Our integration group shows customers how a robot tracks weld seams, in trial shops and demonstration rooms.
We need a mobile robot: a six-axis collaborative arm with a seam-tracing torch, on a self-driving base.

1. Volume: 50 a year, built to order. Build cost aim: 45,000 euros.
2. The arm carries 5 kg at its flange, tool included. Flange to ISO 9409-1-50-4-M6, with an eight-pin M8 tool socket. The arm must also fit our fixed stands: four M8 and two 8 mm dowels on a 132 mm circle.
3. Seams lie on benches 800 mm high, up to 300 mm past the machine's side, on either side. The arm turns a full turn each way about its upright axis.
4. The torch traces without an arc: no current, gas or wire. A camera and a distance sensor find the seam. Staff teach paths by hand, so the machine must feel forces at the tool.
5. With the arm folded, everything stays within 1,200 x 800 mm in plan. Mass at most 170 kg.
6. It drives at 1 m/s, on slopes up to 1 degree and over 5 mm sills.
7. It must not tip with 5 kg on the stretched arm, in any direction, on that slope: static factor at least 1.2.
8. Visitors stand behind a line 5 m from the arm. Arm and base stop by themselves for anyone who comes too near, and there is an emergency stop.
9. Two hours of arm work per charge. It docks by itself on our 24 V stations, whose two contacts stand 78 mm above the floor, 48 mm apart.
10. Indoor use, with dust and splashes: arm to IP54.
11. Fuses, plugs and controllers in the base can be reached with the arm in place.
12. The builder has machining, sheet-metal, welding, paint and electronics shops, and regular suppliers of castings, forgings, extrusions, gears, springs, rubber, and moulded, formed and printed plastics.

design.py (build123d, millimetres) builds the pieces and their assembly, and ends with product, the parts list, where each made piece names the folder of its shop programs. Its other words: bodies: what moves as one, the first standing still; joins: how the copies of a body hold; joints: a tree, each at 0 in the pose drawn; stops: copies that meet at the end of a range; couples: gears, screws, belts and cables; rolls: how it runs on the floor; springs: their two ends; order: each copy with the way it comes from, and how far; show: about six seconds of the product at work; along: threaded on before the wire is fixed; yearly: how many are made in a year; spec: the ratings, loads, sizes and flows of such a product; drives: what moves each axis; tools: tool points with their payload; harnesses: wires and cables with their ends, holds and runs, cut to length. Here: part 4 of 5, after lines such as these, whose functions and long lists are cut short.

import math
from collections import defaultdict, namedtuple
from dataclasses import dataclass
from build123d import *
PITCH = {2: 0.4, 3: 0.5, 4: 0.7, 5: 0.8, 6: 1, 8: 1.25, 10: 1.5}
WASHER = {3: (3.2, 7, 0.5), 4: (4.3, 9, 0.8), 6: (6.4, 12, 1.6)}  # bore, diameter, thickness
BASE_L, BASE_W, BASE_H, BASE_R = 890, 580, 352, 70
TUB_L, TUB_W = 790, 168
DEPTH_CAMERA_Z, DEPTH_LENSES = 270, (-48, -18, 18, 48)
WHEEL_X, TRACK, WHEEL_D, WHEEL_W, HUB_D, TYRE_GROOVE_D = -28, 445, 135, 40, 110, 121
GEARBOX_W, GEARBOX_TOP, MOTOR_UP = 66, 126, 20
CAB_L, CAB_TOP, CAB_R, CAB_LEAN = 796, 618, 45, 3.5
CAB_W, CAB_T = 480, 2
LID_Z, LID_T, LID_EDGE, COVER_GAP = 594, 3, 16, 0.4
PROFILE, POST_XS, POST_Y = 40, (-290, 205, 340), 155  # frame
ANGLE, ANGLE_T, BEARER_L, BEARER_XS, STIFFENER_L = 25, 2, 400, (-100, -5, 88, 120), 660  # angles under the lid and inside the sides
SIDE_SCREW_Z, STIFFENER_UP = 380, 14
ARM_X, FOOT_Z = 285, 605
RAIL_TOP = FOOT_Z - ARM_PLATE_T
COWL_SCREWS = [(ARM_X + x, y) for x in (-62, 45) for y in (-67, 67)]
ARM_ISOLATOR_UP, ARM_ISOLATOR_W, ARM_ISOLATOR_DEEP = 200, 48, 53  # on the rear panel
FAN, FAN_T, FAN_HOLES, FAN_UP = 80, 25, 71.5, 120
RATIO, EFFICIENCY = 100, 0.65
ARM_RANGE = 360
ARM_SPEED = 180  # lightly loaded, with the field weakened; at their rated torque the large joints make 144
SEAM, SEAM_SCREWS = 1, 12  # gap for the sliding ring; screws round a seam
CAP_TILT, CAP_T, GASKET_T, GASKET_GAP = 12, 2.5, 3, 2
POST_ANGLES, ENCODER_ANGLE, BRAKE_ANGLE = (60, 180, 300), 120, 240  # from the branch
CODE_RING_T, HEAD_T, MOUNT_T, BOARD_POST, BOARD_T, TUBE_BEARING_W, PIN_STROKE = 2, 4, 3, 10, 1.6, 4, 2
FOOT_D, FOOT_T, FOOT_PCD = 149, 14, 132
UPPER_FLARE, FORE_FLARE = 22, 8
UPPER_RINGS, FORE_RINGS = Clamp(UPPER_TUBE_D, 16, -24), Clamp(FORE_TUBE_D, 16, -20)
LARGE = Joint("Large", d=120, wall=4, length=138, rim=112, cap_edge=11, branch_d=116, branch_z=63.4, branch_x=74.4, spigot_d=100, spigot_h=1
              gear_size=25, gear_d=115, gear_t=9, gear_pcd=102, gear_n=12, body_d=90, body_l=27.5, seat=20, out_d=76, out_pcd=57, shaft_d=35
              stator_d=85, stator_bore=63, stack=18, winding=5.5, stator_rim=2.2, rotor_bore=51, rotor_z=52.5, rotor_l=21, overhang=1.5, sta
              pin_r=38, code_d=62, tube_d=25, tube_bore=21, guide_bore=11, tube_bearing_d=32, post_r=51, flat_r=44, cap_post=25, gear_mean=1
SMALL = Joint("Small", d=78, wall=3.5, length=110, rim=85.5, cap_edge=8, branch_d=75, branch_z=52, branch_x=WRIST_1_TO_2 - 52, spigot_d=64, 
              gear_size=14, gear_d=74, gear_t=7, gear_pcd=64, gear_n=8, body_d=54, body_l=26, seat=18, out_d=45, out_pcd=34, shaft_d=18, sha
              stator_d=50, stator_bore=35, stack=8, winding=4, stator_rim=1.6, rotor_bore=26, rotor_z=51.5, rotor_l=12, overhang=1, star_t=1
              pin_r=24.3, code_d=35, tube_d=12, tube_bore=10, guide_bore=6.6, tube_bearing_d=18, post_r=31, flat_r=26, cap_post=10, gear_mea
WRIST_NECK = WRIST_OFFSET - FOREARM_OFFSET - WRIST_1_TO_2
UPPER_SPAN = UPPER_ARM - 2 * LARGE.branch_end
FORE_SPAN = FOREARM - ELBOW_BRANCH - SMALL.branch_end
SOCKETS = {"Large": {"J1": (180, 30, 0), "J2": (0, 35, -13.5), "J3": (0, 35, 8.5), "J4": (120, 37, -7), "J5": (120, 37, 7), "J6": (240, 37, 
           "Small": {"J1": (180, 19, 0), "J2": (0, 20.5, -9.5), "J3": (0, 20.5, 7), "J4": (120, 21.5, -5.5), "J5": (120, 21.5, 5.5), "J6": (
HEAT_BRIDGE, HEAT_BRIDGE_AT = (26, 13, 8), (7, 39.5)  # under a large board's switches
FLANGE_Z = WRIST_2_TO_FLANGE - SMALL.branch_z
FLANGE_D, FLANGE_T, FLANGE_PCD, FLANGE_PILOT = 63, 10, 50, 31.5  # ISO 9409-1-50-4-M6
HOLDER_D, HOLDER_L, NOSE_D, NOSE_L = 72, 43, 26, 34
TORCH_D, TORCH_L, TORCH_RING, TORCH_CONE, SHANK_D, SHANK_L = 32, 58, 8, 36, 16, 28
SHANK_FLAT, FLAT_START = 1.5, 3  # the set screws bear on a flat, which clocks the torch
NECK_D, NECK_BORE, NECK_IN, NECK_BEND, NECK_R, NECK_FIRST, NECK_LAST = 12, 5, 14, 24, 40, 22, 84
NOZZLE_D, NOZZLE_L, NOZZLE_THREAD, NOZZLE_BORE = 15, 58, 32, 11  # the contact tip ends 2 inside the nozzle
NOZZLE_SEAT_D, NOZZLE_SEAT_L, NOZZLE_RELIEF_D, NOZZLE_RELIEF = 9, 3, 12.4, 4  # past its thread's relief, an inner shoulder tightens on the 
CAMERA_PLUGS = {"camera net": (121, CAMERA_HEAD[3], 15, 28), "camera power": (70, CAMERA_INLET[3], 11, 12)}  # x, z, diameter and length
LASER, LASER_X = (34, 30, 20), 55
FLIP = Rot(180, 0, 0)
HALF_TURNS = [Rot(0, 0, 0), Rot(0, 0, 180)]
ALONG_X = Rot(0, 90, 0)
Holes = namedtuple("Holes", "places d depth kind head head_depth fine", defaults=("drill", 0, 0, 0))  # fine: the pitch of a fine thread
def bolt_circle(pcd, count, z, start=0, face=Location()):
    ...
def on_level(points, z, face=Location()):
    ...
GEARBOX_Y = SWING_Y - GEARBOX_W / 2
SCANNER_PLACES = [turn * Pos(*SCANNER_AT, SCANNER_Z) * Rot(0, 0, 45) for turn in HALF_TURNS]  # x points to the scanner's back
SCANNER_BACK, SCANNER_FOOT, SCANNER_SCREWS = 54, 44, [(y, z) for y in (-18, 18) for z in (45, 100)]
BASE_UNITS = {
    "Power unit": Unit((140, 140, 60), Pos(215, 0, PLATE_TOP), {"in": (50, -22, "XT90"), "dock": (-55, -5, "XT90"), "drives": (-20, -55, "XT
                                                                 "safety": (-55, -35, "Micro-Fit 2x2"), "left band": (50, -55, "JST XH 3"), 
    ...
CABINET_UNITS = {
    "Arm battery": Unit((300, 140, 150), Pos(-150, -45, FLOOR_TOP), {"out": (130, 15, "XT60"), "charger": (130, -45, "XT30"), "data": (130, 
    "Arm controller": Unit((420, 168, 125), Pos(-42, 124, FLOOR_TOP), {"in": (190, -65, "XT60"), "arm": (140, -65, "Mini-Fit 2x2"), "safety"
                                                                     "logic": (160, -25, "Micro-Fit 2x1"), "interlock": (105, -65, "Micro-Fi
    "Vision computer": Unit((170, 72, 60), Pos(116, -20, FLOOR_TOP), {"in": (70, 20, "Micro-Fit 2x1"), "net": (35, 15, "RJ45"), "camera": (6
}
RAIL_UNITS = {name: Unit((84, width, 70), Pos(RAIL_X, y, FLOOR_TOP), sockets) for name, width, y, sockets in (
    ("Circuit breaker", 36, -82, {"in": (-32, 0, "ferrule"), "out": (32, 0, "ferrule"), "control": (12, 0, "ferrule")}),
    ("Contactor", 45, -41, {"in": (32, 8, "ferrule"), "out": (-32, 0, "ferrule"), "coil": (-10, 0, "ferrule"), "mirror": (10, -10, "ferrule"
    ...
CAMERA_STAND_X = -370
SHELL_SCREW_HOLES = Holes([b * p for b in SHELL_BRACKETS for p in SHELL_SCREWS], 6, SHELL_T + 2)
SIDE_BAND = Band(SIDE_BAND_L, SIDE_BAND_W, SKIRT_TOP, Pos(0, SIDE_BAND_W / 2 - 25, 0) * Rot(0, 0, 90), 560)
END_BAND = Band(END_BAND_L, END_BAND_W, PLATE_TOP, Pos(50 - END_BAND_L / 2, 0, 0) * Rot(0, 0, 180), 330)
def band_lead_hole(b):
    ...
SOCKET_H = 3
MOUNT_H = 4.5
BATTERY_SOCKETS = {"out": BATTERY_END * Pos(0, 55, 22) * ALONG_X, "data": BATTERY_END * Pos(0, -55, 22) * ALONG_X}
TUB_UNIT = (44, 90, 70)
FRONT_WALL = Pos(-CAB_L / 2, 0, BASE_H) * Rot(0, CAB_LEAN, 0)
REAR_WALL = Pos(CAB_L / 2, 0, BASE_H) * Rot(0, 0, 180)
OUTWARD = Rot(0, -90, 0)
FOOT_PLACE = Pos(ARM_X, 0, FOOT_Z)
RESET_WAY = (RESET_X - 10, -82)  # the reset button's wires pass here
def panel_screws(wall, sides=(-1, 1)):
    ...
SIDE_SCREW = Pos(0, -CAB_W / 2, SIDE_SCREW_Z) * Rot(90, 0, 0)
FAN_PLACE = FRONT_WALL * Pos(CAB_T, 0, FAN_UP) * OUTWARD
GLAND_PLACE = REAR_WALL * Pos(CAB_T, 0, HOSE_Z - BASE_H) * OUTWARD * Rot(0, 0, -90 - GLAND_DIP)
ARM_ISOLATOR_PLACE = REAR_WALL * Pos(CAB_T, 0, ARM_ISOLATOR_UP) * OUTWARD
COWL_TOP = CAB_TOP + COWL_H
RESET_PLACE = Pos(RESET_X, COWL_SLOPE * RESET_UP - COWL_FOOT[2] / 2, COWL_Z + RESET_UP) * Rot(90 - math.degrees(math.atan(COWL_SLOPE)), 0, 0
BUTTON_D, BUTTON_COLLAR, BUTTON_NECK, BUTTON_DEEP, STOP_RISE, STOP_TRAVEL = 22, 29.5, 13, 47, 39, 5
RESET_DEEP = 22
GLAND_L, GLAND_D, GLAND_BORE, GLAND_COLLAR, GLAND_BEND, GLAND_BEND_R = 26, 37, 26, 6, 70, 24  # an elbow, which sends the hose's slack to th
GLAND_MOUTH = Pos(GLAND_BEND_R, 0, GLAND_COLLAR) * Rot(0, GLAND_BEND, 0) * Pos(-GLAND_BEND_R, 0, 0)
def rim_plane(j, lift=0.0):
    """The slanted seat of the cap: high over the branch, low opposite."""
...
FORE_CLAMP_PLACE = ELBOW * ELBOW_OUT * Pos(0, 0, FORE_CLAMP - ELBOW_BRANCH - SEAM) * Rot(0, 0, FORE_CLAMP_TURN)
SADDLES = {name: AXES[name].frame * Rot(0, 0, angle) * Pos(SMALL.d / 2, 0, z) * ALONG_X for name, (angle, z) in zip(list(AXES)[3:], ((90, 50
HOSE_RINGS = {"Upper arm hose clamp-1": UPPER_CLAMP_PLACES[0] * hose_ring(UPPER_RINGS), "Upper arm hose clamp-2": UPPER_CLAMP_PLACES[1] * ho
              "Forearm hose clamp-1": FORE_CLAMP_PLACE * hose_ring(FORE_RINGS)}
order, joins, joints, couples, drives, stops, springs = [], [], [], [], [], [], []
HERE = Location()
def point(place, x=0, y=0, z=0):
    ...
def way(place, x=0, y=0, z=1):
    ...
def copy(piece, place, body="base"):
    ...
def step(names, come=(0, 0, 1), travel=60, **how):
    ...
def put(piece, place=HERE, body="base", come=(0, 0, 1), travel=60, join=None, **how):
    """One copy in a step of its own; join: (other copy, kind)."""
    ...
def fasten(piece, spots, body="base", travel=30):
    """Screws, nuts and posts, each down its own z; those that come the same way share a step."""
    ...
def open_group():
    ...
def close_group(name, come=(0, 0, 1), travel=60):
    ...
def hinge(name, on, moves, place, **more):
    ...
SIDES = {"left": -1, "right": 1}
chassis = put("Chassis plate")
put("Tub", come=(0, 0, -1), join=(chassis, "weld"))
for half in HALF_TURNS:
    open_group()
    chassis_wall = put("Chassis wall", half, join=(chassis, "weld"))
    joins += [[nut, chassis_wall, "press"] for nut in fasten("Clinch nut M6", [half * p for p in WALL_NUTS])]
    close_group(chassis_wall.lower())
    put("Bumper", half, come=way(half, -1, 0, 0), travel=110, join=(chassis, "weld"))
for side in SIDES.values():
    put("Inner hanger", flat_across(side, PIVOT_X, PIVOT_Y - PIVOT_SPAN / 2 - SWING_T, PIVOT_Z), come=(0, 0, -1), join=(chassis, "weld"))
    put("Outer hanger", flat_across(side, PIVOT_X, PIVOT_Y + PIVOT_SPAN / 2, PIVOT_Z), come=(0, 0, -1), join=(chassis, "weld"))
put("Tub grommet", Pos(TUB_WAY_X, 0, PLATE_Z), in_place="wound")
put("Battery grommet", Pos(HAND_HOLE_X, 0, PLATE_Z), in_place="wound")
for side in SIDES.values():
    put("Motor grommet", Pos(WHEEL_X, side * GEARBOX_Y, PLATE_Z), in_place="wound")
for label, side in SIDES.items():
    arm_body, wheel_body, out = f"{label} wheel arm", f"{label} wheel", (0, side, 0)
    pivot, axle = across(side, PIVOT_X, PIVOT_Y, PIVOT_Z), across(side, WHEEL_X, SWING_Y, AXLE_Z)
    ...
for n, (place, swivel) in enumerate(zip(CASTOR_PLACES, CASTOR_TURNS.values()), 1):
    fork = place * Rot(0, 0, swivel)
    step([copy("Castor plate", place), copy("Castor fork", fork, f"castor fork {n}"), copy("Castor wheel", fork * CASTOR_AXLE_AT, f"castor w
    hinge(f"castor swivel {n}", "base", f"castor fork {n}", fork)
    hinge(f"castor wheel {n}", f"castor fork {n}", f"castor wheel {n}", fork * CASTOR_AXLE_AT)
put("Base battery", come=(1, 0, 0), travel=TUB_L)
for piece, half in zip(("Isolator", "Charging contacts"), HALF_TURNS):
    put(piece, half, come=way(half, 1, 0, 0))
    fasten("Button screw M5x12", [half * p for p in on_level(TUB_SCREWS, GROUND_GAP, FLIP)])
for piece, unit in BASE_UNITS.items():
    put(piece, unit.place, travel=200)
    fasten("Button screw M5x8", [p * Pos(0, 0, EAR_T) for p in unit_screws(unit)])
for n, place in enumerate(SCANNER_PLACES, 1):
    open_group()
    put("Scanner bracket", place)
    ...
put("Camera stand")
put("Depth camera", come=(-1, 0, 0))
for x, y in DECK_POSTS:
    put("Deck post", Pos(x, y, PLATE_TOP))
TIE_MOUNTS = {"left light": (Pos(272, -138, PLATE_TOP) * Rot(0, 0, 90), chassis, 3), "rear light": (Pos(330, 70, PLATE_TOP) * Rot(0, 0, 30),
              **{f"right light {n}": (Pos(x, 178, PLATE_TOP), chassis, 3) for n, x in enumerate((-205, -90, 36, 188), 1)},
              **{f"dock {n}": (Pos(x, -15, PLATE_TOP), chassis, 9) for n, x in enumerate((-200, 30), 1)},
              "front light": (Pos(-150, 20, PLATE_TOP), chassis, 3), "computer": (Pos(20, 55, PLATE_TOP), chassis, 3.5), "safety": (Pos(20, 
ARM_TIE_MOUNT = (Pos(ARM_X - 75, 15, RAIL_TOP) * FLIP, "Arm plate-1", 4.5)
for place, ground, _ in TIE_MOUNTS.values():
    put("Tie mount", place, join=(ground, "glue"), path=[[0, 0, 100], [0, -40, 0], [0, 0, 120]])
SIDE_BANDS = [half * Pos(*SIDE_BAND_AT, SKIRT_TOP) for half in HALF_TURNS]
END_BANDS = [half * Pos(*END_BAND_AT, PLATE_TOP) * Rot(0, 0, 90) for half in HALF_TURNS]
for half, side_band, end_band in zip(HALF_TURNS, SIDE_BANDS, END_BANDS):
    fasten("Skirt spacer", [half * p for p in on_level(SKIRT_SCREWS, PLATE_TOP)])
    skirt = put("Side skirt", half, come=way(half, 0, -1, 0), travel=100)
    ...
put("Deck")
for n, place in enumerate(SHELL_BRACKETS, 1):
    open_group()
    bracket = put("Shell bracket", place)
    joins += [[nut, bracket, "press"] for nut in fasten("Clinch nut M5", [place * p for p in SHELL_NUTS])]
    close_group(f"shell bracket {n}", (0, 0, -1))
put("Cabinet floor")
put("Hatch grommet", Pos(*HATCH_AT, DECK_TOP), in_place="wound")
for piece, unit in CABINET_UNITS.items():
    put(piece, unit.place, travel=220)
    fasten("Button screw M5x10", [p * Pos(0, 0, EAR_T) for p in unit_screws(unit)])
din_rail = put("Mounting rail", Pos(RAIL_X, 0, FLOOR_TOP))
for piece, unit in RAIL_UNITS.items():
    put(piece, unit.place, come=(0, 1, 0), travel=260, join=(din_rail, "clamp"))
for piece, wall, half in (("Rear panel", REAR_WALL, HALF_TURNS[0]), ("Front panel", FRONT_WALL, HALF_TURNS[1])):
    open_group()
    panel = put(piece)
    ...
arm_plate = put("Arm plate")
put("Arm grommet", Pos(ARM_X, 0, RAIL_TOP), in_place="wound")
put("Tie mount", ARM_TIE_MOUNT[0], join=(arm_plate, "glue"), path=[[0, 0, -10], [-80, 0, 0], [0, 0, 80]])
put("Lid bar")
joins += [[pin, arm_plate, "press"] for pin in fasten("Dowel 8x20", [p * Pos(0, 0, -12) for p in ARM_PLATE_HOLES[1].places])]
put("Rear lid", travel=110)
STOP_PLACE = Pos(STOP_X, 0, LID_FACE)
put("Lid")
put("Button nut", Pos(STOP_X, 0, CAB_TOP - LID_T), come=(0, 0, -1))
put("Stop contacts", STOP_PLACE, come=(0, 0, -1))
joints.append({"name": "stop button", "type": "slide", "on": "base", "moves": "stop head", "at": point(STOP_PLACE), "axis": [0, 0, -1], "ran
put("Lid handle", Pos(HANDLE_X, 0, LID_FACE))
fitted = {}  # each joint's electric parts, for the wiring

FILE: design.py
def build_joint(name):
    """A joint module, built on the bench from the housing outward."""
    j, frame, out_frame, case, out = AXES[name]
    size, tag, back, front = j.name, name[:2], way(frame), way(frame, z=-1)
    rotor, pin, neck = f"{tag} rotor", f"{tag} brake pin", WRIST_NECK * (tag == "J4")
    open_group()
    housing = put(f"{size} housing", frame, case)
    stator = put(f"{size} stator", frame * Pos(0, 0, j.stack_z), case, front, 90, (housing, "glue"))
    wave, cup = copy(f"{size} wave generator", frame, rotor), copy(f"{size} flexspline", out_frame, out)
    step([copy(f"{size} circular spline", frame, case), copy(f"{size} output bearing outer ring", frame, case), copy(f"{size} crossed rollers", frame, case),
          copy(f"{size} output bearing inner ring", out_frame, out), cup, wave, copy(f"{size} input bearing", frame * Pos(0, 0, j.seat - 2 - INPUT_BEARING_W), out),
          copy(f"{size} input bearing", frame * Pos(0, 0, j.body_end - 1.5 - INPUT_BEARING_W), case)], front, 70)
    fasten(f"Cap screw M{j.m}x{4 * j.m}", [frame * p for p in gear_screws(j, j.seat - j.gear_t)], case)
    open_group()
    hub = put(f"{size} rotor hub", frame, rotor)
    magnets = put(f"{size} rotor", frame * Pos(0, 0, j.rotor_z), rotor, back, join=(hub, "glue"))
    close_group(rotor, back, 90)
    for piece, z in (("friction ring", j.rotor_top), *[("spring washer", j.wave_z + k * j.wave[2]) for k in range(j.waves)],
                     ("brake star", j.star_z), ("friction ring", j.star_z + j.star_t), ("thrust plate", j.hub_end)):
        put(f"{size} {piece}", frame * Pos(0, 0, z), rotor, back)
    put(f"{size} motor encoder ring", frame * Pos(0, 0, j.motor_code_z), rotor, back)
    fasten("Cap screw M3x35" if j is LARGE else "Cap screw M3x25", [frame * p for p in rotor_screws(j, j.motor_code_z + CODE_RING_T)], rotor, 60)
    open_group()
    flange = put("Wrist 1 flange" if neck else f"{size} output flange", out_frame, out)
    tube = put(f"{size} cable tube", out_frame, out, back, join=(flange, "glue"))
    put(f"{size} wire bush", out_frame * Pos(0, 0, -SEAM - j.spigot_h), out, front, join=(tube, "glue"))
    put(f"{size} sliding ring", frame * Pos(0, 0, -SEAM), out, back, 120)
    close_group(f"{tag} output", front, 120)
    if neck:
        fasten("Cap screw M3x14", [out_frame * p for p in output_holes(j, neck).places], out, 50)
    else:
        fasten(f"Cap screw M{j.m}x{2 * j.m + 4}", [out_frame * p * Pos(0, 0, -output_holes(j).head_depth) for p in output_holes(j).places], out)
    open_group()
    plate, top, heads = put(f"{size} mounting plate", frame * Pos(0, 0, j.mount_z), case), frame * Pos(0, 0, j.mount_top), frame * Rot(0, 0, ENCODER_ANGLE)
    outer, inner = step([copy(f"{size} tube bearing outer ring", top, case), copy(f"{size} tube bearing inner ring", top, out)], back)
    joins.extend([[outer, plate, "glue"], [inner, tube, "glue"]])  # here and under the encoder ring a weak retaining compound, which a puller breaks
    motor_head = put(f"{size} motor encoder head", heads * Pos(0, 0, j.mount_z - HEAD_T), case, front)
    output_head = put(f"{size} output encoder head", heads * Pos(0, 0, j.mount_top), case, back)
    fasten("Cap screw M2x10", [heads * p for p in head_screws(j, j.mount_top + HEAD_T)], case)
    brake_place = frame * solenoid_place(j, j.mount_top)
    solenoid = step([copy("Brake solenoid", brake_place, case), copy("Brake pin", brake_place, pin)], back)
    fasten("Thin nut M8", [frame * solenoid_place(j, j.mount_z) * FLIP], case)
    post = put(f"{size} wire post", frame * wire_post_place(j, j.mount_top), case, back)
    fasten("Button screw M3x8", [frame * wire_post_place(j, j.mount_top + WIRE_POST_FOOT)], case)
    if j is LARGE:
        bridge = put("Heat bridge", top * Pos(*HEAT_BRIDGE_AT), case, back)
        fasten("Cap screw M3x10", [top * Pos(*HEAT_BRIDGE_AT, -MOUNT_T) * p for p in HEAT_BRIDGE_THREADS.places], case)
        put("Gap pad", top * Pos(*HEAT_BRIDGE_AT, HEAT_BRIDGE[2]), case, back, join=(bridge, "glue"))
    close_group(f"{tag} plate", back)
    fasten("Standoff M3x10", [frame * p for p in post_places(j, j.mount_top)], case)
    put(f"{size} output encoder ring", frame, out, back, join=(tube, "glue"))
    board = put(f"{size} drive board", frame * Pos(0, 0, j.board_z), case, back)
    guide = put(f"{size} wire guide", frame, case, back, join=(board, "glue"))
    fasten(f"Standoff M3x{j.cap_post}", [frame * p for p in post_places(j, j.board_top)], case)
    fitted[name] = {"board": board, "post": post, "guide": guide, "stator": stator, "solenoid": solenoid[0], "motor head": motor_head, "output head": output_head}
    parent, child = sorted((case, out), key=LINKS.index)
    hinge(name, parent, child, frame, range=[-ARM_RANGE, ARM_RANGE])
    hinge(rotor, case, rotor, frame)
    joints.append({"name": pin, "type": "slide", "on": case, "moves": pin, "at": point(brake_place), "axis": front, "range": [0, PIN_STROKE]})
    couples.append({"follows": rotor, "drive": name, "ratio": RATIO if case == child else -RATIO, "between": [wave, cup], "unit": True})
    drives.append({"joint": name, "by": [stator, magnets], "rated": j.rated, "peak": j.peak, "speed": ARM_SPEED, "brake": True})


def close_seam(j, seam, body):
    """The ring of screws through a socket into its spigot, and the rubber band that shuts their holes."""
    fasten(f"Countersunk screw M{j.m}x{j.seam_screw}", [seam * p for p in socket_screws(j)], body, 20)
    put(f"{j.name} seam band", seam, body, in_place="opened")  # it is endless, and is stretched and slid over from the barrel


def build_tube(link, body, start, span, flare, rings, clamps):
    """A tube with its hose clamps, and a collar bonded and pinned into each end."""
    open_group()
    tube = put(f"{link} tube", start * Pos(0, 0, flare - SEAM), body)
    for place in clamps:
        put(f"{link} hose clamp", place, body, way(start), 260, (tube, "clamp"))
        fasten("Lock nut M4", [place * FLIP * clamp_screw(rings)], body)
        fasten("Cap screw M4x25", [place * clamp_screw(rings)], body)
    for end in (start, start * Pos(0, 0, span - 2 * SEAM) * FLIP):
        put(f"{link} collar", end, body, way(end, z=-1), join=(tube, "glue"))
    pins = fasten("Dowel 3x8", [start * Pos(0, 0, flare - SEAM) * p * Pos(0, 0, -8) for p in tube_pin_holes(rings.tube_d, span - 2 * flare).places], body)
    joins.extend([pin, tube, "press"] for pin in pins)
    close_group(f"{link} tube", way(start), 30)


open_group()
put("Foot", FOOT_PLACE)
for name in ("J1 base", "J2 shoulder"):
    build_joint(name)
    close_group(name, way(AXES[name].frame), 30)
    close_seam(LARGE, AXES[name].out_frame, AXES[name].out)
build_tube("Upper arm", "upper arm", J2 * branch_place(LARGE), UPPER_SPAN, UPPER_FLARE, UPPER_RINGS, UPPER_CLAMP_PLACES)
close_seam(LARGE, J2 * branch_place(LARGE), "upper arm")
for name in list(AXES)[2:]:
    size, seam = AXES[name].size, AXES[name].frame * branch_place(AXES[name].size)
    build_joint(name)
    close_group(name, way(seam, z=-1), 30)
    close_seam(size, seam, AXES[name].case)
    if name == "J3 elbow":
        put("Elbow", ELBOW, "forearm", way(ELBOW, z=-1), 30)
        close_seam(LARGE, ELBOW, "forearm")
        build_tube("Forearm", "forearm", ELBOW * ELBOW_OUT, FORE_SPAN, FORE_FLARE, FORE_RINGS, [FORE_CLAMP_PLACE])
        close_seam(SMALL, ELBOW * ELBOW_OUT, "forearm")

# ---------------------------------------------------------------- tool flange, caps and tool
AHEAD = way(TOOL)
open_group()
put("Tool housing", TOOL, "tool")
open_group()
flexure = put("Flexure", TOOL, "tool")
put("Dowel 3x8", TOOL * hub_dowel(RECESS_Z - 8.5)[0], "tool", AHEAD, join=(flexure, "press"))
gauges = [put("Strain gauge", TOOL * seat, "tool", join=(flexure, "glue"), path=[way(TOOL * seat), [-20 * v for v in AHEAD]]) for seat, _ in GAUGES]
fasten("Standoff M3x6", [TOOL * p for p in TOOL_BOARD_POSTS], "tool")
close_group("force sensor", AHEAD)
fasten("Button screw M3x10", [TOOL * p for p in RIM_SCREWS], "tool")
tool_board = put("Tool board", TOOL * TOOL_BOARD, "tool", way(TOOL, z=-1))
fasten("Button screw M3x6", [TOOL * TOOL_BOARD * p for p in TOOL_BOARD_SCREWS], "tool")
fasten("Tool socket", [TOOL * TOOL_SOCKET], "tool")
tool_flange = put("Tool flange", TOOL, "tool", AHEAD)
fasten("Countersunk screw M5x12", [TOOL * p for p in hub_screws(RECESS_Z)], "tool")
close_group("tool flange", AHEAD, 30)
close_seam(SMALL, TOOL * FLIP, "tool")
for j, frame, _, case, _ in AXES.values():
    put(f"{j.name} cap gasket", frame * rim_plane(j, (GASKET_GAP - GASKET_T) / 2).location, case, way(frame), 45)
    put(f"{j.name} cap", frame, case, way(frame), 45)
    fasten("Sealing washer M3", [frame * p for p in post_places(j, j.cap_seat + CAP_FLOOR)], case)
    fasten("Button screw M3x8", [frame * p for p in post_places(j, j.cap_seat + CAP_FLOOR + WASHER[3][2])], case)
for n, (name, place) in enumerate(SADDLES.items(), 1):
    put("Lead saddle", place, AXES[name].case, way(place), 20, (f"Small housing-{n}", "glue"))
close_group("arm", travel=100)
for bolt in bolt_circle(FOOT_PCD, 4, FOOT_T, 45):  # they come in sideways, under the shoulder
    put("Cap screw M8x30", FOOT_PLACE * bolt, path=[[0, 0, 31], [5 * bolt.position.X, 0, 0]])
open_group()
put("Cowl")
fasten("Reset button", [RESET_PLACE])
put("Button nut", RESET_PLACE * Pos(0, 0, -LID_T), come=way(RESET_PLACE, z=-1), travel=30)
close_group("cowl", (0, -1, 0), 140)
put("Right cowl", come=(0, 1, 0), travel=140)
fasten("Button screw M5x12", on_level(COWL_SCREWS, COWL_TOP), travel=14)
# m6 in the flange's H7 is only a drive fit; flexure and holder shut the dowel in
put("Dowel 6x28", TOOL * Pos(FLANGE_PCD / 2, 0, FLANGE_Z - 9), "tool", AHEAD, join=(tool_flange, "press"))
open_group()
put("Camera bracket", TOOL, "tool")
put("Camera", TOOL, "tool", way(TOOL, 1, 0, 0))
fasten("Button screw M4x10", [TOOL * p for p in CAMERA_SCREWS], "tool")
put("Laser sensor", TOOL, "tool", AHEAD)
fasten("Button screw M4x10", [TOOL * p for p in LASER_SCREWS], "tool")
fasten("Lens", [TOOL * LENS_PLACE], "tool")
close_group("sensors", AHEAD)
put("Insulating disc", TOOL, "tool", AHEAD)
put("Torch holder", TOOL, "tool", AHEAD)
fasten("Cap screw M6x50", [TOOL * p * Pos(0, 0, -HOLDER_SINK) for p in HOLDER_HOLES[0].places], "tool", 70)
open_group()
torch = put("Torch body", TORCH, "tool")
put("Torch neck", NECK, "tool", AHEAD, join=(torch, "solder"))  # soft solder, so that the drawn tube stays half hard
put("Dowel 2x6", NECK * NECK_PIN * Pos(0, 0, 2.4 - NECK_PIN_L), "tool", way(NECK * NECK_PIN), join=(torch, "press"))
put("Torch ring", TORCH, "tool", join=(torch, "press"), path=[[70 * v for v in AHEAD], [100 * v for v in way(NECK * NECK_TIP)]])
put("Contact tip", NECK * NECK_TIP, "tool", way(NECK * NECK_TIP))
put("Nozzle", NECK * NECK_TIP, "tool", way(NECK * NECK_TIP))
close_group("torch", AHEAD, 40)
fasten("Set screw M5x6", [TOOL * p * Pos(0, 0, 6 - (NOSE_D - SHANK_D) / 2 - SHANK_FLAT) for p in SET_SCREWS], "tool")
fasten("Tool plug", [TOOL * TOOL_SOCKET], "tool", 10)
for label, side in SIDES.items():
    open_group()
    skin, inner_face = put(f"{label.title()} cabinet side"), Pos(0, side * (CAB_W / 2 - CAB_T), 0) * Rot(0, 0, -90 * side)
    for place in (Pos(0, 0, BASE_H + STIFFENER_UP), Pos(0, 0, LID_Z - 8) * FLIP):
        put("Side stiffener", inner_face * place, come=(0, -side, 0), travel=200, join=(skin, "glue"))
    fasten("Button screw M4x10", [HALF_TURNS[side > 0] * SIDE_SCREW])
    fasten("Lock nut M4", [HALF_TURNS[side > 0] * SIDE_SCREW * Pos(0, 0, -CAB_T - ANGLE_T) * FLIP])
    close_group(f"{label} side", (0, side, 0), 200)
fasten("Button screw M4x8", panel_screws(FRONT_WALL) + panel_screws(REAR_WALL))
for piece, side in zip(("Upper shell", "Right upper shell"), SIDES.values()):
    put(piece, come=(0, side, 0), travel=BASE_W / 2 + 30)
fasten("Button screw M5x12", SHELL_SCREW_HOLES.places)

# ================================================================ wiring
# Base, 24 V 35.3 A and 71 A for seconds: battery (slow 40 A fuse) > isolator > power unit, whose fused outputs feed the motor controller (24 A, through two contactors), safety
#   controller (0.8), computer (1.5), four light strips (1) and the arm battery's charger (8). The motor controller drives each gear motor (12 A), its brake and its encoder.
#   The dock's contacts charge through the power unit (20 A, 25 A fuse, AWG10) and the isolator, so that no wire but the battery's own is live when that is off.
#   Both scanners and both wheels' safety encoders report to the safety controller, which picks the fields by speed. To stop, it has the motor controller ramp down (RAMP), and at
#   standstill, or after the stop delay, takes the torque off (STO1, STO2) and drops the drive contactors.
#   Depth camera, controllers, power unit and router hang on the computer. The power unit takes the lights' commands by USB, and reports both packs' charge, which it reads by CAN.
#   It feeds and enables the arm battery's charger (CHARGE) only while the dock supplies it.
# Interlock, two channels each way: the safety controller lets the arm run a program (ARM_RUN) only while both wheels stand and the arm's field is clear, and lets the wheels
#   turn only while the arm's safety board reports it folded (ARM_HOME). Teaching by hand takes the arm's manual mode, at 250 mm/s.
# Arm, 48 V 6 A and 12 A for seconds: arm battery (20 A fuse) > arm isolator > breaker (16 A) > contactor > arm controller's motor bus (slow 6.3 A fuse) > a power pair and an RS-485
#   pair from drive board to drive board, through the hollow joints, to the tool board. Controller and tool board each end the pair in 120 ohms.
#   The tool board reads the flexure's six gauges at 3.3 V, and makes 24 V 0.6 A for the tool socket, whose four inputs and two outputs it serves; laser sensor (0.05 A) and camera (0.2 A) hang on that.
#   The wrists' finer wires and plugs hang behind a 3 A fuse, on the outlet J7 of the elbow's board.
#   Each board drives its motor on two contacts a phase (large 12.7 A, 16 A at the peak; small 2.9 A, 6 A at the peak), its 12 V brake solenoid and two 3.3 V encoders.
# Cabinet, 24 V 5 A: breaker > converter, each output fused at 2 A > arm controller's logic, safety relay, network switch, vision computer and fan.
# No rail passes 60 V and no mains comes aboard, so nothing is earthed.
# The stop button opens both channels of the safety relay. Its instant outputs have arm and base brake with their motors, within 0.8 s; after 1 s it drops the contactor, and the brake pins
#   fall into standing stars (stop category 1). The controller's logic stays on. The reset button works only if the contactor's mirror contact shows that it has opened.
harnesses = []
TIES = {label: {"tie": f"Tie mount-{n}", "at": point(place, z=MOUNT_H + d / 2), "along": way(place, 1, 0, 0)} for n, (label, (place, _, d)) in enumerate({**TIE_MOUNTS, "arm": ARM_TIE_MOUNT}.items(), 1)}
TIES |= {f"{label} rail {k}": {"tie": f"Frame rail-{n}", "at": [x, side * (POST_Y - 10), RAIL_TOP - PROFILE - 3], "along": [1, 0, 0]}
         for n, (label, side) in enumerate(SIDES.items(), 1) for k, x in enumerate((-180, 55), 1)}


def harness(name, after, first, second, via, cores=(), cable=None, cover=None):
    """One lead, pin for pin between two ends. cores: net, size and colour, amps; cable: kind and diameter of their jacket."""
    run = ["a", *[list(v) if isinstance(v, tuple) else v for v in via], "b"]
    entry = {"name": name, "after": after, "ends": {"a": first, "b": second}, "holds": {v: TIES[v] for v in via if isinstance(v, str)}, "runs": [{"via": run, "cover": cover} if cover else run]}
    if cable:
        inside = {"cores": [[net, str(n), str(n), *core] for n, (net, *core) in enumerate(cores, 1)]} if cores else {"amps": 0.5}
        entry["cables"] = [{"kind": cable[0], "d": cable[1], "from": "a", "to": "b", **inside}]
    else:
        entry["wires"] = [[net, f"a.{n}", f"b.{n}", *core] for n, (net, *core) in enumerate(cores, 1)]
    harnesses.append(entry)


def wire_end(on, by, place, **more):
    """The wires leave along z of the place, and the pins lie along its y."""
    return {"on": on, "by": by, "at": point(place), "out": way(place), "row": way(place, 0, 1, 0), **more}


def port(piece, label):
    unit = {**BASE_UNITS, **CABINET_UNITS, **RAIL_UNITS}[piece]
    x, y, plug = unit.sockets[label]
    return wire_end(f"{piece}-1", plug, unit.place * Pos(x, y, unit.size[2] + SOCKET_H), **({"pitch": 6} if plug == "ferrule" else {"keyed": f"marker sleeve: {label}"}))


def pair(plus, size, amps):
    return [(plus, f"{size} red".strip(), amps), ("GND", f"{size} black".strip(), amps)]


def signals(nets, size="", amps=0.05):
    return [(net, f"{size} {colour}".strip(), amps) for net, colour in zip(nets.split(), ("white", "blue", "yellow", "green", "grey", "brown"))]


# ---------------------------------------------------------------- in the joints
def on_board(name, ref, **more):
    return {"board": fitted[name]["board"], "ref": ref, "keyed": f"marker sleeve: {ref}", **more}


def loop_top(j):
    return j.length - CAP_T - j.d / 20


def over_edge(name, ref):
    """Up past a flat of the board, and over to a socket."""
    j, frame = AXES[name][:2]
    angle, r, shift = SOCKETS[j.name][ref]
    side, shaft, top = frame * Rot(0, 0, angle), j.flat_r + 4.5, loop_top(j) if ref in ("J2", "J3") else j.board_top + 12
    return [point(side, shaft, shift, j.board_z), point(side, shaft, shift, top - 5), point(side, (shaft + r) / 2, shift, top)]


LOOPS = {"Large": {"J1": 55, "J2": 30, "J7": 65}, "Small": {"J1": 29, "J2": 20}}  # from a tie to its socket


def through_joint(name, ref="J1"):
    """From the output's face through the cable tube to the tie on the wire guide, and in a loop over to a socket."""
    j, frame = AXES[name][:2]
    socket = socket_place(j, ref).position
    return [point(frame, z=-SEAM - j.spigot_h), f"{name[:2]} guide", LOOPS[j.name][ref], point(frame, socket.X / 2, socket.Y / 2, loop_top(j) + 1)]


def from_branch(name):
    """From the branch up to the tie on the wire post, and in a loop over to the socket J2."""
    j, frame = AXES[name][:2]
    return [point(frame, j.branch_end - j.spigot_h - 2, 0, j.branch_z), point(frame, j.flat_r + 6.5, SOCKETS[j.name]["J2"][2] / 2, j.deck), f"{name[:2]} post", LOOPS[j.name]["J2"], over_edge(name, "J2")[-1]]


def bus(name, after, first, second, via, power, data, amps, plus="+48V", cover=None):
    """Fine-stranded PTFE wires. Through a joint they lie loose, so that they wind round one another as it turns; only the data pair is laid up together, which is drawn as two wires"""
    harness(name, after, first, second, via, pair(plus, f"{power} PTFE flex", amps) + signals("BUS_A BUS_B", f"{data} PTFE flex"), cover=cover)


LEAD_LENGTHS = {"Large": (80, 50, 40, 40), "Small": (55, 45, 34, 36)}
for name, (j, frame, *_) in AXES.items():
    head = frame * Rot(0, 0, ENCODER_ANGLE) * Pos(j.code_d / 2 + HEAD_REACH, 0, 0)
    fine, bundle = "AWG28 PTFE", 4.5 if j is LARGE else 3.5
    TIES[f"{name[:2]} guide"] = {"tie": fitted[name]["guide"], "at": point(frame, (j.guide_bore - bundle) / 2, 0, j.board_top + GUIDE_POST / 2), "along": way(frame)}
    TIES[f"{name[:2]} post"] = {"tie": fitted[name]["post"], "at": point(frame * wire_post_place(j, wire_tie_z(j)), WIRE_POST_IN + WIRE_POST_T + bundle / 2), "along": way(frame)}
    leads = [("motor", "stator", frame * Pos(j.stator_d / 2 - j.stator_rim, 0, j.stack_top + j.winding - 0.8), "J3", signals("U U V V W W", "AWG18 PTFE" if j is LARGE else "AWG24 PTFE", j.amps / 2)),
             ("motor encoder", "motor head", head * Pos(0, -4, j.mount_z - HEAD_T / 2), "J4", pair("+3V3", fine, 0.05) + signals("ENC_A ENC_B INDEX", fine)),
             ("output encoder", "output head", head * Pos(0, 4, j.mount_top + HEAD_T / 2), "J5", pair("+3V3", fine, 0.05) + signals("CLOCK DATA", fine)),
             ("brake", "solenoid", frame * solenoid_place(j, j.mount_top + 3) * Rot(0, 0, 75) * Pos(SOLENOID_D / 2, 0, 0), "J6", signals("+12V COIL", fine, 0.17))]
    for (label, part, place, ref, cores), length in zip(leads, LEAD_LENGTHS[j.name]):
        harness(f"{name[:2]} {label}", fitted[name]["board"], wire_end(fitted[name][part], "lead", place * ALONG_X, pitch=1.5 if ref == "J3" else 1), on_board(name, ref), [length, *over_edge(name, ref)], cores)

BASE, SHOULDER, ELBOW_JOINT, WRIST_1, WRIST_2, WRIST_3 = AXES
THREADED = {"fitted_in_place": True}  # the plug is wider than a bore on the way
ON_MACHINE = {"after": "@arm"}
TIES["arm"] |= ON_MACHINE
bus("Arm supply", f"@{BASE}", port("Arm controller", "arm") | ON_MACHINE, on_board(BASE, "J1", **THREADED), [180, (120, 45, 555), "arm", 310, (ARM_X - 25, 3, 578), (ARM_X, 0, FOOT_Z + 5), *through_joint(BASE)], "AWG18", "AWG22", 6)
bus("Bus 1 to 2", f"@{SHOULDER}", on_board(BASE, "J2"), on_board(SHOULDER, "J1", **THREADED), [*from_branch(BASE)[::-1], 200, *through_joint(SHOULDER)], "AWG20", "AWG22", 6)
bus("Bus 2 to 3", f"@{ELBOW_JOINT}", on_board(SHOULDER, "J2"), on_board(ELBOW_JOINT, "J2"), [*from_branch(SHOULDER)[::-1], 440, *from_branch(ELBOW_JOINT)], "AWG20", "AWG22", 4.5, cover="twisted")
bus("Bus 3 to 4", f"@{WRIST_1}", on_board(ELBOW_JOINT, "J7", **THREADED), on_board(WRIST_1, "J2"),
    [*through_joint(ELBOW_JOINT, "J7")[::-1], 580, point(ELBOW, 5, 0, -50), point(ELBOW * ELBOW_OUT, z=-50), *from_branch(WRIST_1)], "AWG22", "AWG26", 2.5, "+48V_WRIST>+48V")
bus("Bus 4 to 5", f"@{WRIST_2}", on_board(WRIST_1, "J1", **THREADED), on_board(WRIST_2, "J2"), [*through_joint(WRIST_1)[::-1], 185, *from_branch(WRIST_2)], "AWG24", "AWG26", 1.8)
bus("Bus 5 to 6", f"@{WRIST_3}", on_board(WRIST_2, "J1", **THREADED), on_board(WRIST_3, "J2"), [*through_joint(WRIST_2)[::-1], 154, *from_branch(WRIST_3)], "AWG24", "AWG26", 1)


def on_tool_board(ref, **more):
    return {"board": tool_board, "ref": ref, "keyed": f"marker sleeve: {ref}", **more}


BOARD_FACE = TOOL * TOOL_BOARD * Pos(0, 0, BOARD_T)
bus("Bus 6 to tool", "@tool flange", on_board(WRIST_3, "J1", **THREADED), on_tool_board("J1", after=tool_board), [*through_joint(WRIST_3)[::-1], 125], "AWG24", "AWG28", 0.4)
TOOL_CORES = pair("+24V", "AWG28 PTFE", 0.6) + signals("AI0 AI1 DI0 DI1 DO0 DO1", "AWG28 PTFE")
harness("Tool socket", "Tool socket-1", on_tool_board("J2"), wire_end("Tool socket-1", "solder", TOOL * TOOL_SOCKET * Pos(0, 0, -10) * FLIP, pitch=0.9), [26], TOOL_CORES)
for n, (gauge, (_, lead), socket) in enumerate(zip(gauges, GAUGES, GAUGE_SOCKETS)):
    hole = GAUGE_WAYS[n // 2].position
    harness(f"Gauge {n + 1}", tool_board, wire_end(gauge, "lead", TOOL * lead, pitch=0.7), on_tool_board(f"J{n + 3}", **THREADED),
            [28, point(BOARD_FACE, *hole + (socket.position - hole) / 6), point(BOARD_FACE * Pos(0, 0, 9.5), *(hole + socket.position) / 2)], signals(f"+3V3 GAUGE{n + 1} GND", "AWG32 PTFE", 0.01))
# A twin lead from the tool socket turns with the tool: it feeds and reads the laser sensor, and feeds and triggers the camera.
CAMERA_ENDS = {end: wire_end("Camera-1", "mould", TOOL * Pos(x, 0, z - length) * FLIP) for end, (x, z, _, length) in CAMERA_PLUGS.items()}
TOOL_PINS = {net: str(n) for n, (net, *_) in enumerate(TOOL_CORES, 1)}


def tool_cable(kind, d, to, cores):
    return {"kind": kind, "d": d, "from": "socket", "to": to, "cores": [[net, TOOL_PINS[net], str(n), *core] for n, (net, *core) in enumerate(cores, 1)]}


harnesses.append({
    "name": "Tool lead", "after": "Tool plug-1",
    "ends": {"socket": wire_end("Tool socket-1", "M8 8", TOOL * TOOL_SOCKET * Pos(0, 0, PLUG_L), drawn="Tool plug-1", **THREADED),
             "laser": wire_end("Laser sensor-1", "lead", TOOL * Pos(LASER_X - 9, LASER[1] / 2, DISC_Z + 7) * Rot(-90, 0, 0)), "camera power": CAMERA_ENDS["camera power"]},
    "runs": [["socket", 125, point(TOOL, 14, 80, 28), point(TOOL, 38, 62, 50), "laser"],
             ["socket", 140, point(TOOL, 18, 78, 14), point(TOOL, 48, 56, 6), point(TOOL, 65, 18, -8), "camera power"]],
    "cables": [tool_cable("3x0.08 cable", 2.2, "laser", pair("+24V", "", 0.05) + signals("AI0")), tool_cable("3x0.08 cable", 2.2, "camera power", pair("+24V", "", 0.2) + signals("DO0"))]})

# ---------------------------------------------------------------- in the base
WIRED, USB, ETHERNET = "End light band-2", ("USB cable", 4), ("Cat6 patch cable", 4)
CONTROL_CABLE = ("4x0.5 cable", 5)
MAIN = pair("+24V", "AWG8 silicone", 35.3)
CAN, CAN_CABLE = signals("CAN_H CAN_L GND"), ("4x0.25 screened cable", 4.5)


def tub_studs(piece, half, y):
    return wire_end(f"{piece}-1", "ferrule", half * Pos(TUB_L / 2 - TUB_UNIT[0], y, 90) * OUTWARD, pitch=12)


# The battery's and the isolator's leads are long enough to draw the isolator out of the tub and unplug the battery behind it.
harness("Battery", WIRED, wire_end("Base battery-1", "XT90", BATTERY_SOCKETS["out"] * Pos(0, 0, SOCKET_H)), tub_studs("Isolator", HERE, 20), [240, (200, 58, 84), (240, 62, 128), (280, 52, 112), (310, 24, 90)], MAIN)
harness("Main supply", WIRED, tub_studs("Isolator", HERE, -20), port("Power unit", "in"), [370, (280, -25, 92), (262, -28, 115), (290, -25, 135), (335, -22, 160), (332, -22, 260), (295, -22, 292)], MAIN)
harness("Battery data", WIRED, wire_end("Base battery-1", "Micro-Fit 2x2", BATTERY_SOCKETS["data"] * Pos(0, 0, SOCKET_H)), port("Power unit", "base pack"),
        [420, (195, -50, 90), (230, 10, 125), (300, 22, 128), (338, 20, 165), (335, 16, 255), (298, 15, 285)], CAN, CAN_CABLE)

harness("Charging", WIRED, tub_studs("Charging contacts", HALF_TURNS[1], 25), port("Power unit", "dock"),
        [235, (-316, -25, 115), (-320, -22, 165), (-290, -18, 190), "dock 1", 232, "dock 2", 205, (100, -10, 215), (135, -5, 272)], pair("+24V", "AWG10 silicone", 20))
harness("Power data", WIRED, port("Power unit", "data"), port("Base computer", "power"), [420, (170, 62, 298), (20, 110, 280), (-118, 137, 295)], cable=USB)
harness("Drive stop", WIRED, port("Safety controller", "drives"), port("Motor controller", "stop"), [325, (-108, -148, 275), (90, -150, 268)], signals("STO1 STO2 RAMP GND"), CONTROL_CABLE)
harness("Drive supply", WIRED, port("Power unit", "drives"), port("Motor controller", "in"), [105, (183, -78, 260)], pair("+24V", "AWG12 silicone", 24))
harness("Computer supply", WIRED, port("Power unit", "computer"), port("Base computer", "in"), [190, (140, 52, 250), "computer", 170, (-85, 92, 240)], pair("+24V", "AWG20", 1.5))
harness("Safety supply", WIRED, port("Power unit", "safety"), port("Safety controller", "in"), [205, (135, -42, 260), "safety", 195, (-85, -90, 255)], pair("+24V", "", 0.8) + signals("K1 K2", amps=0.3), CONTROL_CABLE)
for label, strip, place, band, via in (("left", "Side LED strip-1", SIDE_BANDS[0], SIDE_BAND, [98, (272, -195, 179), "left light", 140, (270, -85, 200), (266, -72, 242)]),
                                         ("right", "Side LED strip-2", SIDE_BANDS[1], SIDE_BAND, [110, (-272, 199, 179), (-264, 183, 176), "right light 1", 116, "right light 2", 127, "right light 3", 153, "right light 4", 205, (235, 100, 195), (235, 70, 242)]),
                                         ("rear", "End LED strip-1", END_BANDS[0], END_BAND, [73, (368, 94, 165), "rear light", 122, (300, 58, 205), (284, 48, 246)]),
                                         ("front", "End LED strip-2", END_BANDS[1], END_BAND, [285, (-368, -94, 165), (-335, -75, 166), (-280, -60, 166), (-240, 10, 180), "front light", 385, (60, 22, 175), (130, 25, 228), (182, 25, 246)])):
    harness(f"{label.title()} light", WIRED, wire_end(strip, "lead", place * band_lead_hole(band).places[0] * Pos(0, 0, 6 - band.width / 2)), port("Power unit", f"{label} band") | THREADED, via,
            pair("+24V", "", 0.25) + signals("LIGHT"), ("3x0.14 cable", 3))
SPEED_WAYS = {"left": [285, (-32, -157, 200), (-75, -160, 268), (-135, -150, 272)], "right": [465, (-28, 157, 225), (-55, 100, 290), (-140, -60, 278)]}
for (label, side), power_way, signal_way in zip(SIDES.items(), ([210, (-12, -157, 205), (18, -150, 252)], [435, (-12, 157, 220), (5, 100, 270), (45, -62, 262)]),
                                                ([295, (-40, -157, 215), (25, -165, 270), (75, -150, 245)], [475, (-40, 157, 235), (-15, 100, 285), (75, -65, 262)])):
    motor, top = f"{label.title()} gearmotor-1", Pos(WHEEL_X, side * GEARBOX_Y, GEARBOX_TOP)
    harness(f"{label.title()} motor", WIRED, wire_end(motor, "lead", top * Pos(14, 0, 0)), port("Motor controller", label), power_way, signals("U V W", "AWG16 silicone", 12))
    harness(f"{label.title()} encoder and brake", WIRED, wire_end(motor, "lead", top * Pos(-14, 0, 0)), port("Motor controller", f"{label} signals"), signal_way,
            pair("+5V", "", 0.1) + signals("A B INDEX HEAT BRAKE+ BRAKE-", amps=0.4), ("8x0.14 screened cable", 5))
    harness(f"{label.title()} safety encoder", WIRED, wire_end(motor, "lead", top), port("Safety controller", f"{label} speed"), SPEED_WAYS[label],
            pair("+5V", "", 0.1) + signals("A+ A- B+ B-"), ("6x0.14 screened cable", 4.5))
harness("Drive data", WIRED, port("Motor controller", "data"), port("Base computer", "drives"), [435, (105, -80, 285), (-112, 82, 292)], cable=USB)
harness("Safety data", WIRED, port("Safety controller", "data"), port("Base computer", "safety"), [265, (-175, -70, 280), (-175, 70, 278)], cable=USB)
harness("Router", WIRED, port("Base computer", "net"), port("Router", "computer"), [250, (-80, 122, 268), (-20, 105, 235), (45, 125, 248)], cable=ETHERNET)
harness("Depth camera", WIRED, wire_end("Depth camera-1", "lead", Pos(CAMERA_STAND_X, 48, DEPTH_CAMERA_Z) * ALONG_X), port("Base computer", "camera"), [205, (-310, 58, 272), (-235, 102, 275)], cable=USB)
for n, (label, via) in enumerate((("front", [160, (-240, -148, 266)]), ("rear", [620, (255, 158, 278), (100, 60, 305), (-105, -98, 285)]))):
    harness(f"{label.title()} scanner", WIRED, wire_end(f"Safety scanner-{n + 1}", "lead", SCANNER_PLACES[n] * Pos(SCANNER_BACK, -40, 70) * ALONG_X), port("Safety controller", label), via,
            pair("+24V", "", 0.25) + signals("OSSD1 OSSD2 DATA+ DATA-"), ("6x0.25 screened cable", 5))

# ---------------------------------------------------------------- in the cabinet, before its sides go on
CLOSED, ARM_POWER, ARM_MAIN = "@lid", pair("+48V", "2.5 mm2 flex", 12), pair("+48V", "AWG12 silicone", 15)
# These five are plugged into the open base, drawn up through the hatch, and part at their plugs in the cabinet.
IN_CABINET = {"after": "@cabinet frame"}
harness("Charger", WIRED, port("Power unit", "charger"), port("Arm battery", "charger") | IN_CABINET, [490, (205, -85, 280), (130, -140, 345), (70, -125, 490), (10, -98, 545)], pair("+24V", "AWG16", 8))
harness("Base stop", WIRED, port("Safety controller", "cabinet"), port("Safety relay", "base") | IN_CABINET, [620, (-75, -138, 290), (100, -125, 305), (148, -118, 360), (185, -75, 470), (240, -18, 485)], signals("S1 S2 S3 S4"), CONTROL_CABLE)
harness("Interlock", WIRED, port("Safety controller", "arm"), port("Arm controller", "interlock") | IN_CABINET, [760, (-155, -132, 300), (80, -110, 312), (122, -108, 355), (105, -70, 480), (68, 25, 535)],
        signals("ARM_RUN1 ARM_RUN2 ARM_HOME1 ARM_HOME2 GND"), ("5x0.5 cable", 5.5))
harness("Arm battery data", WIRED, port("Power unit", "arm pack"), port("Arm battery", "data") | IN_CABINET, [520, (192, -50, 285), (148, -140, 315), (135, -152, 360), (75, -100, 490), (10, -66, 550)],
        signals("CAN_H CAN_L GND CHARGE"), CAN_CABLE)
harness("Base network", WIRED, port("Router", "cabinet"), port("Network switch", "base") | IN_CABINET, [695, (130, 75, 290), (155, -70, 305), (160, -105, 350), (170, -60, 480), (255, 60, 505)], cable=ETHERNET)


def isolator_poles(y):
    return wire_end("Arm isolator contacts-1", "ferrule", ARM_ISOLATOR_PLACE * Pos(0, y, -ARM_ISOLATOR_DEEP) * FLIP, pitch=9)


harness("Arm battery", CLOSED, port("Arm battery", "out"), isolator_poles(11), [390, (15, -28, 555), (180, -20, 552)], ARM_MAIN)
harness("Arm isolator", CLOSED, isolator_poles(-11), port("Circuit breaker", "in"), [230, (285, 0, 545), (245, -68, 495)], ARM_MAIN)
harness("Breaker", CLOSED, port("Circuit breaker", "out"), port("Contactor", "in"), [90, (304, -58, 460)], ARM_POWER)
harness("Controller supply", CLOSED, port("Contactor", "out"), port("Arm controller", "in"), [220, (228, -25, 480), (170, 38, 530)], ARM_POWER)
harness("Converter supply", CLOSED, port("Circuit breaker", "control"), port("Converter", "in"), [165, (290, -55, 462), (292, 15, 462)], pair("+48V", "2.5 mm2 flex", 2.8))
for name, first, second, via, amps in (("Relay supply", ("Converter", "relay"), ("Safety relay", "in"), [60, (304, 22, 452)], 0.5), ("Switch supply", ("Converter", "switch"), ("Network switch", "in"), [60, (304, 73, 452)], 0.2),
                                       ("Vision supply", ("Converter", "vision"), ("Vision computer", "in"), [135, (245, 30, 462), (200, 8, 452)], 1.7),
                                       ("Controller logic", ("Converter", "controller"), ("Arm controller", "logic"), [210, (235, 66, 480), (145, 92, 515)], 1.5),
                                       ("Contactor coil", ("Safety relay", "coil"), ("Contactor", "coil"), [95, (271, 2, 458), (271, -26, 455)], 0.3)):
    harness(name, CLOSED, port(*first), port(*second), via, pair("+24V", "0.75 mm2", amps))
harness("Contactor feedback", CLOSED, port("Safety relay", "feedback"), port("Contactor", "mirror"), [120, (290, 4, 464), (290, -38, 460)], signals("Y1 Y2", "0.75 mm2"))
harness("Fan", CLOSED, wire_end("Fan-1", "lead", FAN_PLACE * Pos(FAN / 2 - 12, FAN / 2 - 5, -FAN_T) * FLIP), port("Converter", "fan"), [235, (-325, 40, 505), (-255, 95, 535), "right rail 1", 237, "right rail 2", 275, (150, 110, 530), (225, 55, 470)],
        pair("+24V", "", 0.1), ("2x0.25 cable", 3.5))
harness("Stop button", CLOSED, wire_end("Stop contacts-1", "ferrule", STOP_PLACE * Pos(0, 0, -BUTTON_DEEP) * FLIP, pitch=8), port("Safety relay", "stop"),
        [270, (-320, -30, 515), (-250, -110, 530), "left rail 1", 237, "left rail 2", 300, (150, -105, 535), (222, -22, 480)], signals("S11 S12 S21 S22"), CONTROL_CABLE)
harness("Reset button", "@cowl", wire_end("Reset button-1", "lead", RESET_PLACE * Pos(0, 0, -RESET_DEEP) * FLIP), port("Safety relay", "reset") | THREADED,
        [245, (RESET_WAY[0] + 2, -79, CAB_TOP), (*RESET_WAY, RAIL_TOP - 5), (280, -20, 490)], signals("S33 S34", "AWG24"))
harness("Arm stop", CLOSED, port("Safety relay", "arm"), port("Arm controller", "safety"), [200, (228, 28, 485), (172, 70, 525)], signals("E1 E2 E3 E4"), CONTROL_CABLE)
harness("Arm network", CLOSED, port("Network switch", "arm"), port("Arm controller", "net"), [180, (230, 90, 495), (175, 110, 535)], cable=ETHERNET)
harness("Vision network", CLOSED, port("Network switch", "vision"), port("Vision computer", "net"), [200, (245, 70, 485), (175, 12, 478)], cable=ETHERNET)

# ---------------------------------------------------------------- the camera's Ethernet cable runs up the arm in a corrugated hose
# The lower loop swings out to the far side, and holds the slack for a full turn of the base each way. Beyond the hose, the cable crosses each wrist in a loop that holds its full turn.
HOSE_RUNS = [["gland", 1215, [500, 100, 472], [575, 235, 478], [617, 330, 547], [610, 330, 644], [543, 235, 707], [450, 90, 756], [363, -50, 797], [320, -135, 842], "c1"], ["c1", 214, "c2"],
             ["c2", 805, [378, -140, 1165], [428, -100, 1228], [434, -40, 1268], [402, 30, 1263], [372, 60, 1242], [280, 80, 1120], "c3"]]
CAMERA_CABLE_D = 4


def points(frame, *spots):
    return [point(frame, *spot) for spot in spots]


WRIST_RUN = ["c3", 150, *points(J4, (25, 20, 130), (0, 42, 105)), "w1",
             410, *points(J4, (0, 52, 10), (20, 75, -15), (70, 75, -45), (70, 95, -95), (15, 95, -100), (15, 60, -78)), "w2",
             370, *points(J5, (10, 46, 10), (50, 30, -5), (110, -5, -10), (155, -25, -35), (150, 0, -65), (100, 25, -60), (58, 28, -50)), "w3",
             460, *points(J6, (-28, 42, 28), (-40, 80, 18), (-45, 125, 40), (-30, 115, 88), (-40, 60, 98), (-75, 18, 82), (-118, 2, 45)), "camera net"]
harnesses.append({
    "name": "Camera hose", "after": "Tool plug-1",
    "ends": {"net": port("Vision computer", "camera") | THREADED, "camera net": CAMERA_ENDS["camera net"]},
    "holds": {"gland": {"by": "Hose gland-1", "at": point(GLAND_PLACE * GLAND_MOUTH, z=GLAND_L / 2), "along": way(GLAND_PLACE * GLAND_MOUTH)},
              **{f"c{n}": {"by": clamp, "at": point(place), "along": way(place)} for n, (clamp, place) in enumerate(HOSE_RINGS.items(), 1)},
              **{f"w{n}": {"tie": f"Lead saddle-{n}", "at": point(place, z=SADDLE_BRIDGE[2] + CAMERA_CABLE_D / 2 + 0.1), "along": way(place, 1, 0, 0)} for n, place in enumerate(SADDLES.values(), 1)}},
    "runs": [["net", 335, [195, -30, 490], [255, -15, 512], [340, 0, 498], "gland"], *[{"via": via, "cover": "conduit 22"} for via in HOSE_RUNS], WRIST_RUN],
    "cables": [{"kind": "Cat6 robot cable", "d": CAMERA_CABLE_D, "from": "net", "to": "camera net", "amps": 0.1}]})


# ================================================================ pieces
def tapped(*sets, pitch=None, male=False):
    """The threads of sets of holes, as the product lists them."""
    return [{"male": male, "d": h.d, "pitch": pitch or PITCH[h.d], "from": point(p), "to": point(p, z=-h.depth)} for h in sets for p in h.places]


def thread(d, top, length, pitch=None, male=False):
    return tapped(Holes([Pos(0, 0, top)], d, length), pitch=pitch, male=male)


def made(material, finish, *names, **more):
    return {name: {"folder": name.lower().replace(" ", "_"), "material": material, "finish": finish, **more} for name in names}


def bought(what, material, finish, grams, threads=None, **more):
    return {"bought": what, "material": material, "finish": finish, "grams": grams, **({"threads": threads} if threads else {}), **more}


def both(*names):
    return [f"{j.name} {name}" for j in (LARGE, SMALL) for name in names]


def joint_parts(j, motor, bearing, washer, grams):
    gear = f"strain wave reducer, hollow high-torque unit {j.gear_size}, {RATIO} to 1, {j.gear_mean} N m mean, {j.gear_peak} N m peak, bore {j.shaft_bore}, with crossed roller output bearing and shaft seals"
    rows = [("circular spline", gear, "alloy steel", "grey steel", None), ("output bearing outer ring", gear, "bearing steel", "grey steel", None), ("crossed rollers", gear, "bearing steel", "bright steel", None),
            ("output bearing inner ring", gear, "bearing steel", "bright steel", tapped(output_threads(j))), ("flexspline", gear, "alloy steel", "blackened steel", None),
            ("wave generator", gear, "alloy steel", "bright steel", tapped(input_threads(j))), ("input bearing", gear, "bearing steel", "bright steel", None),
            ("stator", motor, "laminated silicon steel and copper", "copper", None), ("rotor", motor, "steel ring with neodymium magnets", "nickel", None),
            ("tube bearing outer ring", bearing, "bearing steel", "bright steel", None), ("tube bearing inner ring", bearing, "bearing steel", "bright steel", None),
            ("motor encoder ring", f"magnetic encoder ring {j.code_d}, incremental, bore {j.shaft_bore}", "stainless steel", "blackened steel", None),
            ("output encoder ring", f"magnetic encoder ring {j.code_d} on a hub, absolute 19 bit, bore {j.tube_d}", "stainless steel", "blackened steel", None),
            ("motor encoder head", f"encoder read head 3.3 V for ring {j.code_d}, quadrature", "plastic", "green plastic", tapped(Holes(head_screws(j, HEAD_T), 2, HEAD_T))),
            ("output encoder head", f"encoder read head 3.3 V for ring {j.code_d}, absolute SSI", "plastic", "green plastic", None)]
    return {**{f"{j.name} {name}": bought(what, material, finish, g, holes) for (name, what, material, finish, holes), g in zip(rows, grams)},
            f"{j.name} spring washer": bought(washer, "spring steel", "blackened steel", grams[-1], flexible=True)}


def fastener(name):
    """A standard screw, by its piece's name."""
    kind, _, size = name.rpartition(" ")
    return {"bought": {"Cap screw": "ISO4762", "Button screw": "ISO7380", "Countersunk screw": "ISO10642", "Set screw": "ISO4026", "Hexagon bolt": "ISO4017", "Lock nut": "ISO10511", "Nut": "ISO4032",
                       "Thin nut": "ISO4035", "Clinch nut": "CLINCH", "Washer": "ISO7089", "Sealing washer": "NYLON", "Dowel": "ISO2338"}[kind] + " " + size}


ALUMINIUM, SHEET_ALUMINIUM, STEEL = "aluminium 6061-T6", "aluminium 5052-H32", "mild steel S235"
SLATE, WHITE, LIGHT_BLUE, CAP_BLUE = "#565f7d plastic", "#fbf6f8", "#2fb0f2 plastic", "#b4d2f2 paint"
CASTOR = "swivel castor for guided vehicles, crowned rubber wheel 125 x 37, plate 100 x 85, 155 high, 100 kg"
GEARMOTOR = "brushless bevel gear motor 24 V 250 W, 20 to 1, with encoder, separate safety encoder and spring brake"
STOP = "emergency stop button, domed head 40, for a 22 mm hole, latching, 2 NC contacts"
ARM_ISOLATOR = "lockable switch disconnector for a 22 mm hole, 2 poles, 60 V DC 25 A"
STANDOFFS = {(3, 6): (6, 5), (3, 10): (8, 7.5), (3, 25): (8, 7.5), (5, 20): (8, 12), (5, 80): (8, 12)}  # thread and length: stud and socket
pieces = {
    **made(STEEL, "black paint", "Chassis plate", "Tub", "Chassis wall", "Bumper", "Inner hanger", "Outer hanger", "Wheel arm", "Pivot tube", "Spring perch", "Camera stand", "Shell bracket", "Cabinet floor"),
    **made("structural steel S355", "black paint", "Scanner bracket"),
    **made("spring steel", "blackened steel", "Wheel spring", *both("brake star", "thrust plate")),
    **made(ALUMINIUM, "aluminium", "Deck", "Deck post", "Arm plate", "Lid bar", "Foot", "Upper arm tube", "Upper arm collar", "Forearm tube", "Forearm collar", "Wrist 1 flange", "Tool housing", "Tool flange", "Heat bridge",
           *both("output flange", "rotor hub", "mounting plate")),
    **made("aluminium 7075-T6", "aluminium", "Flexure"),
    **made("stainless steel 304", "bright steel", *both("cable tube")),
    **made(ALUMINIUM, "black paint", "Torch holder", "Wheel hub"),
    **made("aluminium 6063-T6", "aluminium", "Frame post", "Frame rail", "Lid bearer", "Side stiffener"),
    **made(SHEET_ALUMINIUM, WHITE + " paint", "Left cabinet side", "Right cabinet side", "Front panel", "Rear panel"),
    **made(SHEET_ALUMINIUM, "black paint", "Camera bracket"),
    **made("aluminium A356", "#c9c2c2 paint", "Elbow", *both("housing")),  # the foundry heat treats them to T6
    **made("ABS", SLATE, "Upper shell", "Right upper shell", "Side skirt"),
    **made("ABS", WHITE + " plastic", "Lid", "Rear lid", "Cowl", "Right cowl"),
    **made("acrylic", LIGHT_BLUE, "Side light band", "End light band"),
    **made("PA12", CAP_BLUE, *both("cap")),
    **made("PA12", "black plastic", "Lid handle", "Upper arm hose clamp", "Forearm hose clamp", "Lead saddle", *both("wire guide", "wire post", "wire bush")),
    **made("rubber EPDM", "#77757c plastic", *both("seam band")),
    **made("rubber NR", "black rubber", "Bump pad"),
    **made("foam", "#c9c2c2 plastic", *both("cap gasket")),  # closed-cell EPDM sponge
    **made("acetal (POM)", "black plastic", "Torch ring", *both("sliding ring")),
    **made("phosphor bronze", "bronze", *both("friction ring")),
    **made("FR4", "green plastic", "Tool board", *both("drive board")),
    **made("phenolic laminate", "black plastic", "Insulating disc"),
    **made("brass C360", "nickel", "Torch body"),
    **made("brass C360", "grey steel", "Nozzle", threads=thread(NECK_D, -NOZZLE_RELIEF, NOZZLE_THREAD - NOZZLE_RELIEF, 1)),
    **made("copper", "nickel", "Torch neck", threads=tapped(Holes([NECK_TIP], 6, TIP_THREAD + 2)) + tapped(Holes([NECK_TIP], NECK_D, NOZZLE_THREAD + 2), pitch=1, male=True)),
    **made("copper", "copper", "Contact tip", threads=thread(6, -TIP_RELIEF, TIP_THREAD - TIP_RELIEF, male=True)),
    **joint_parts(LARGE, "frameless torque motor 85 x 18, bore 51, 1.94 N m, 48 V", "flanged ball bearing F6705, 25 x 32 x 4",
                  "wave spring washer for bearing 6206, 61.6 x 52.3 x 0.7, 120 N", (700, 560, 28, 400, 60, 210, 29, 425, 155, 4, 3, 35, 40, 2, 2, 4.6)),
    **joint_parts(SMALL, "frameless torque motor 50 x 8, bore 26, 0.25 N m, 48 V", "flanged ball bearing F6701, 12 x 18 x 4",
                  "wave spring washer for bearing 6201, 31.4 x 26.5 x 0.35, 60 N", (240, 190, 16, 130, 17, 78, 12, 84, 33, 2, 1, 12, 14, 2, 2, 0.6)),
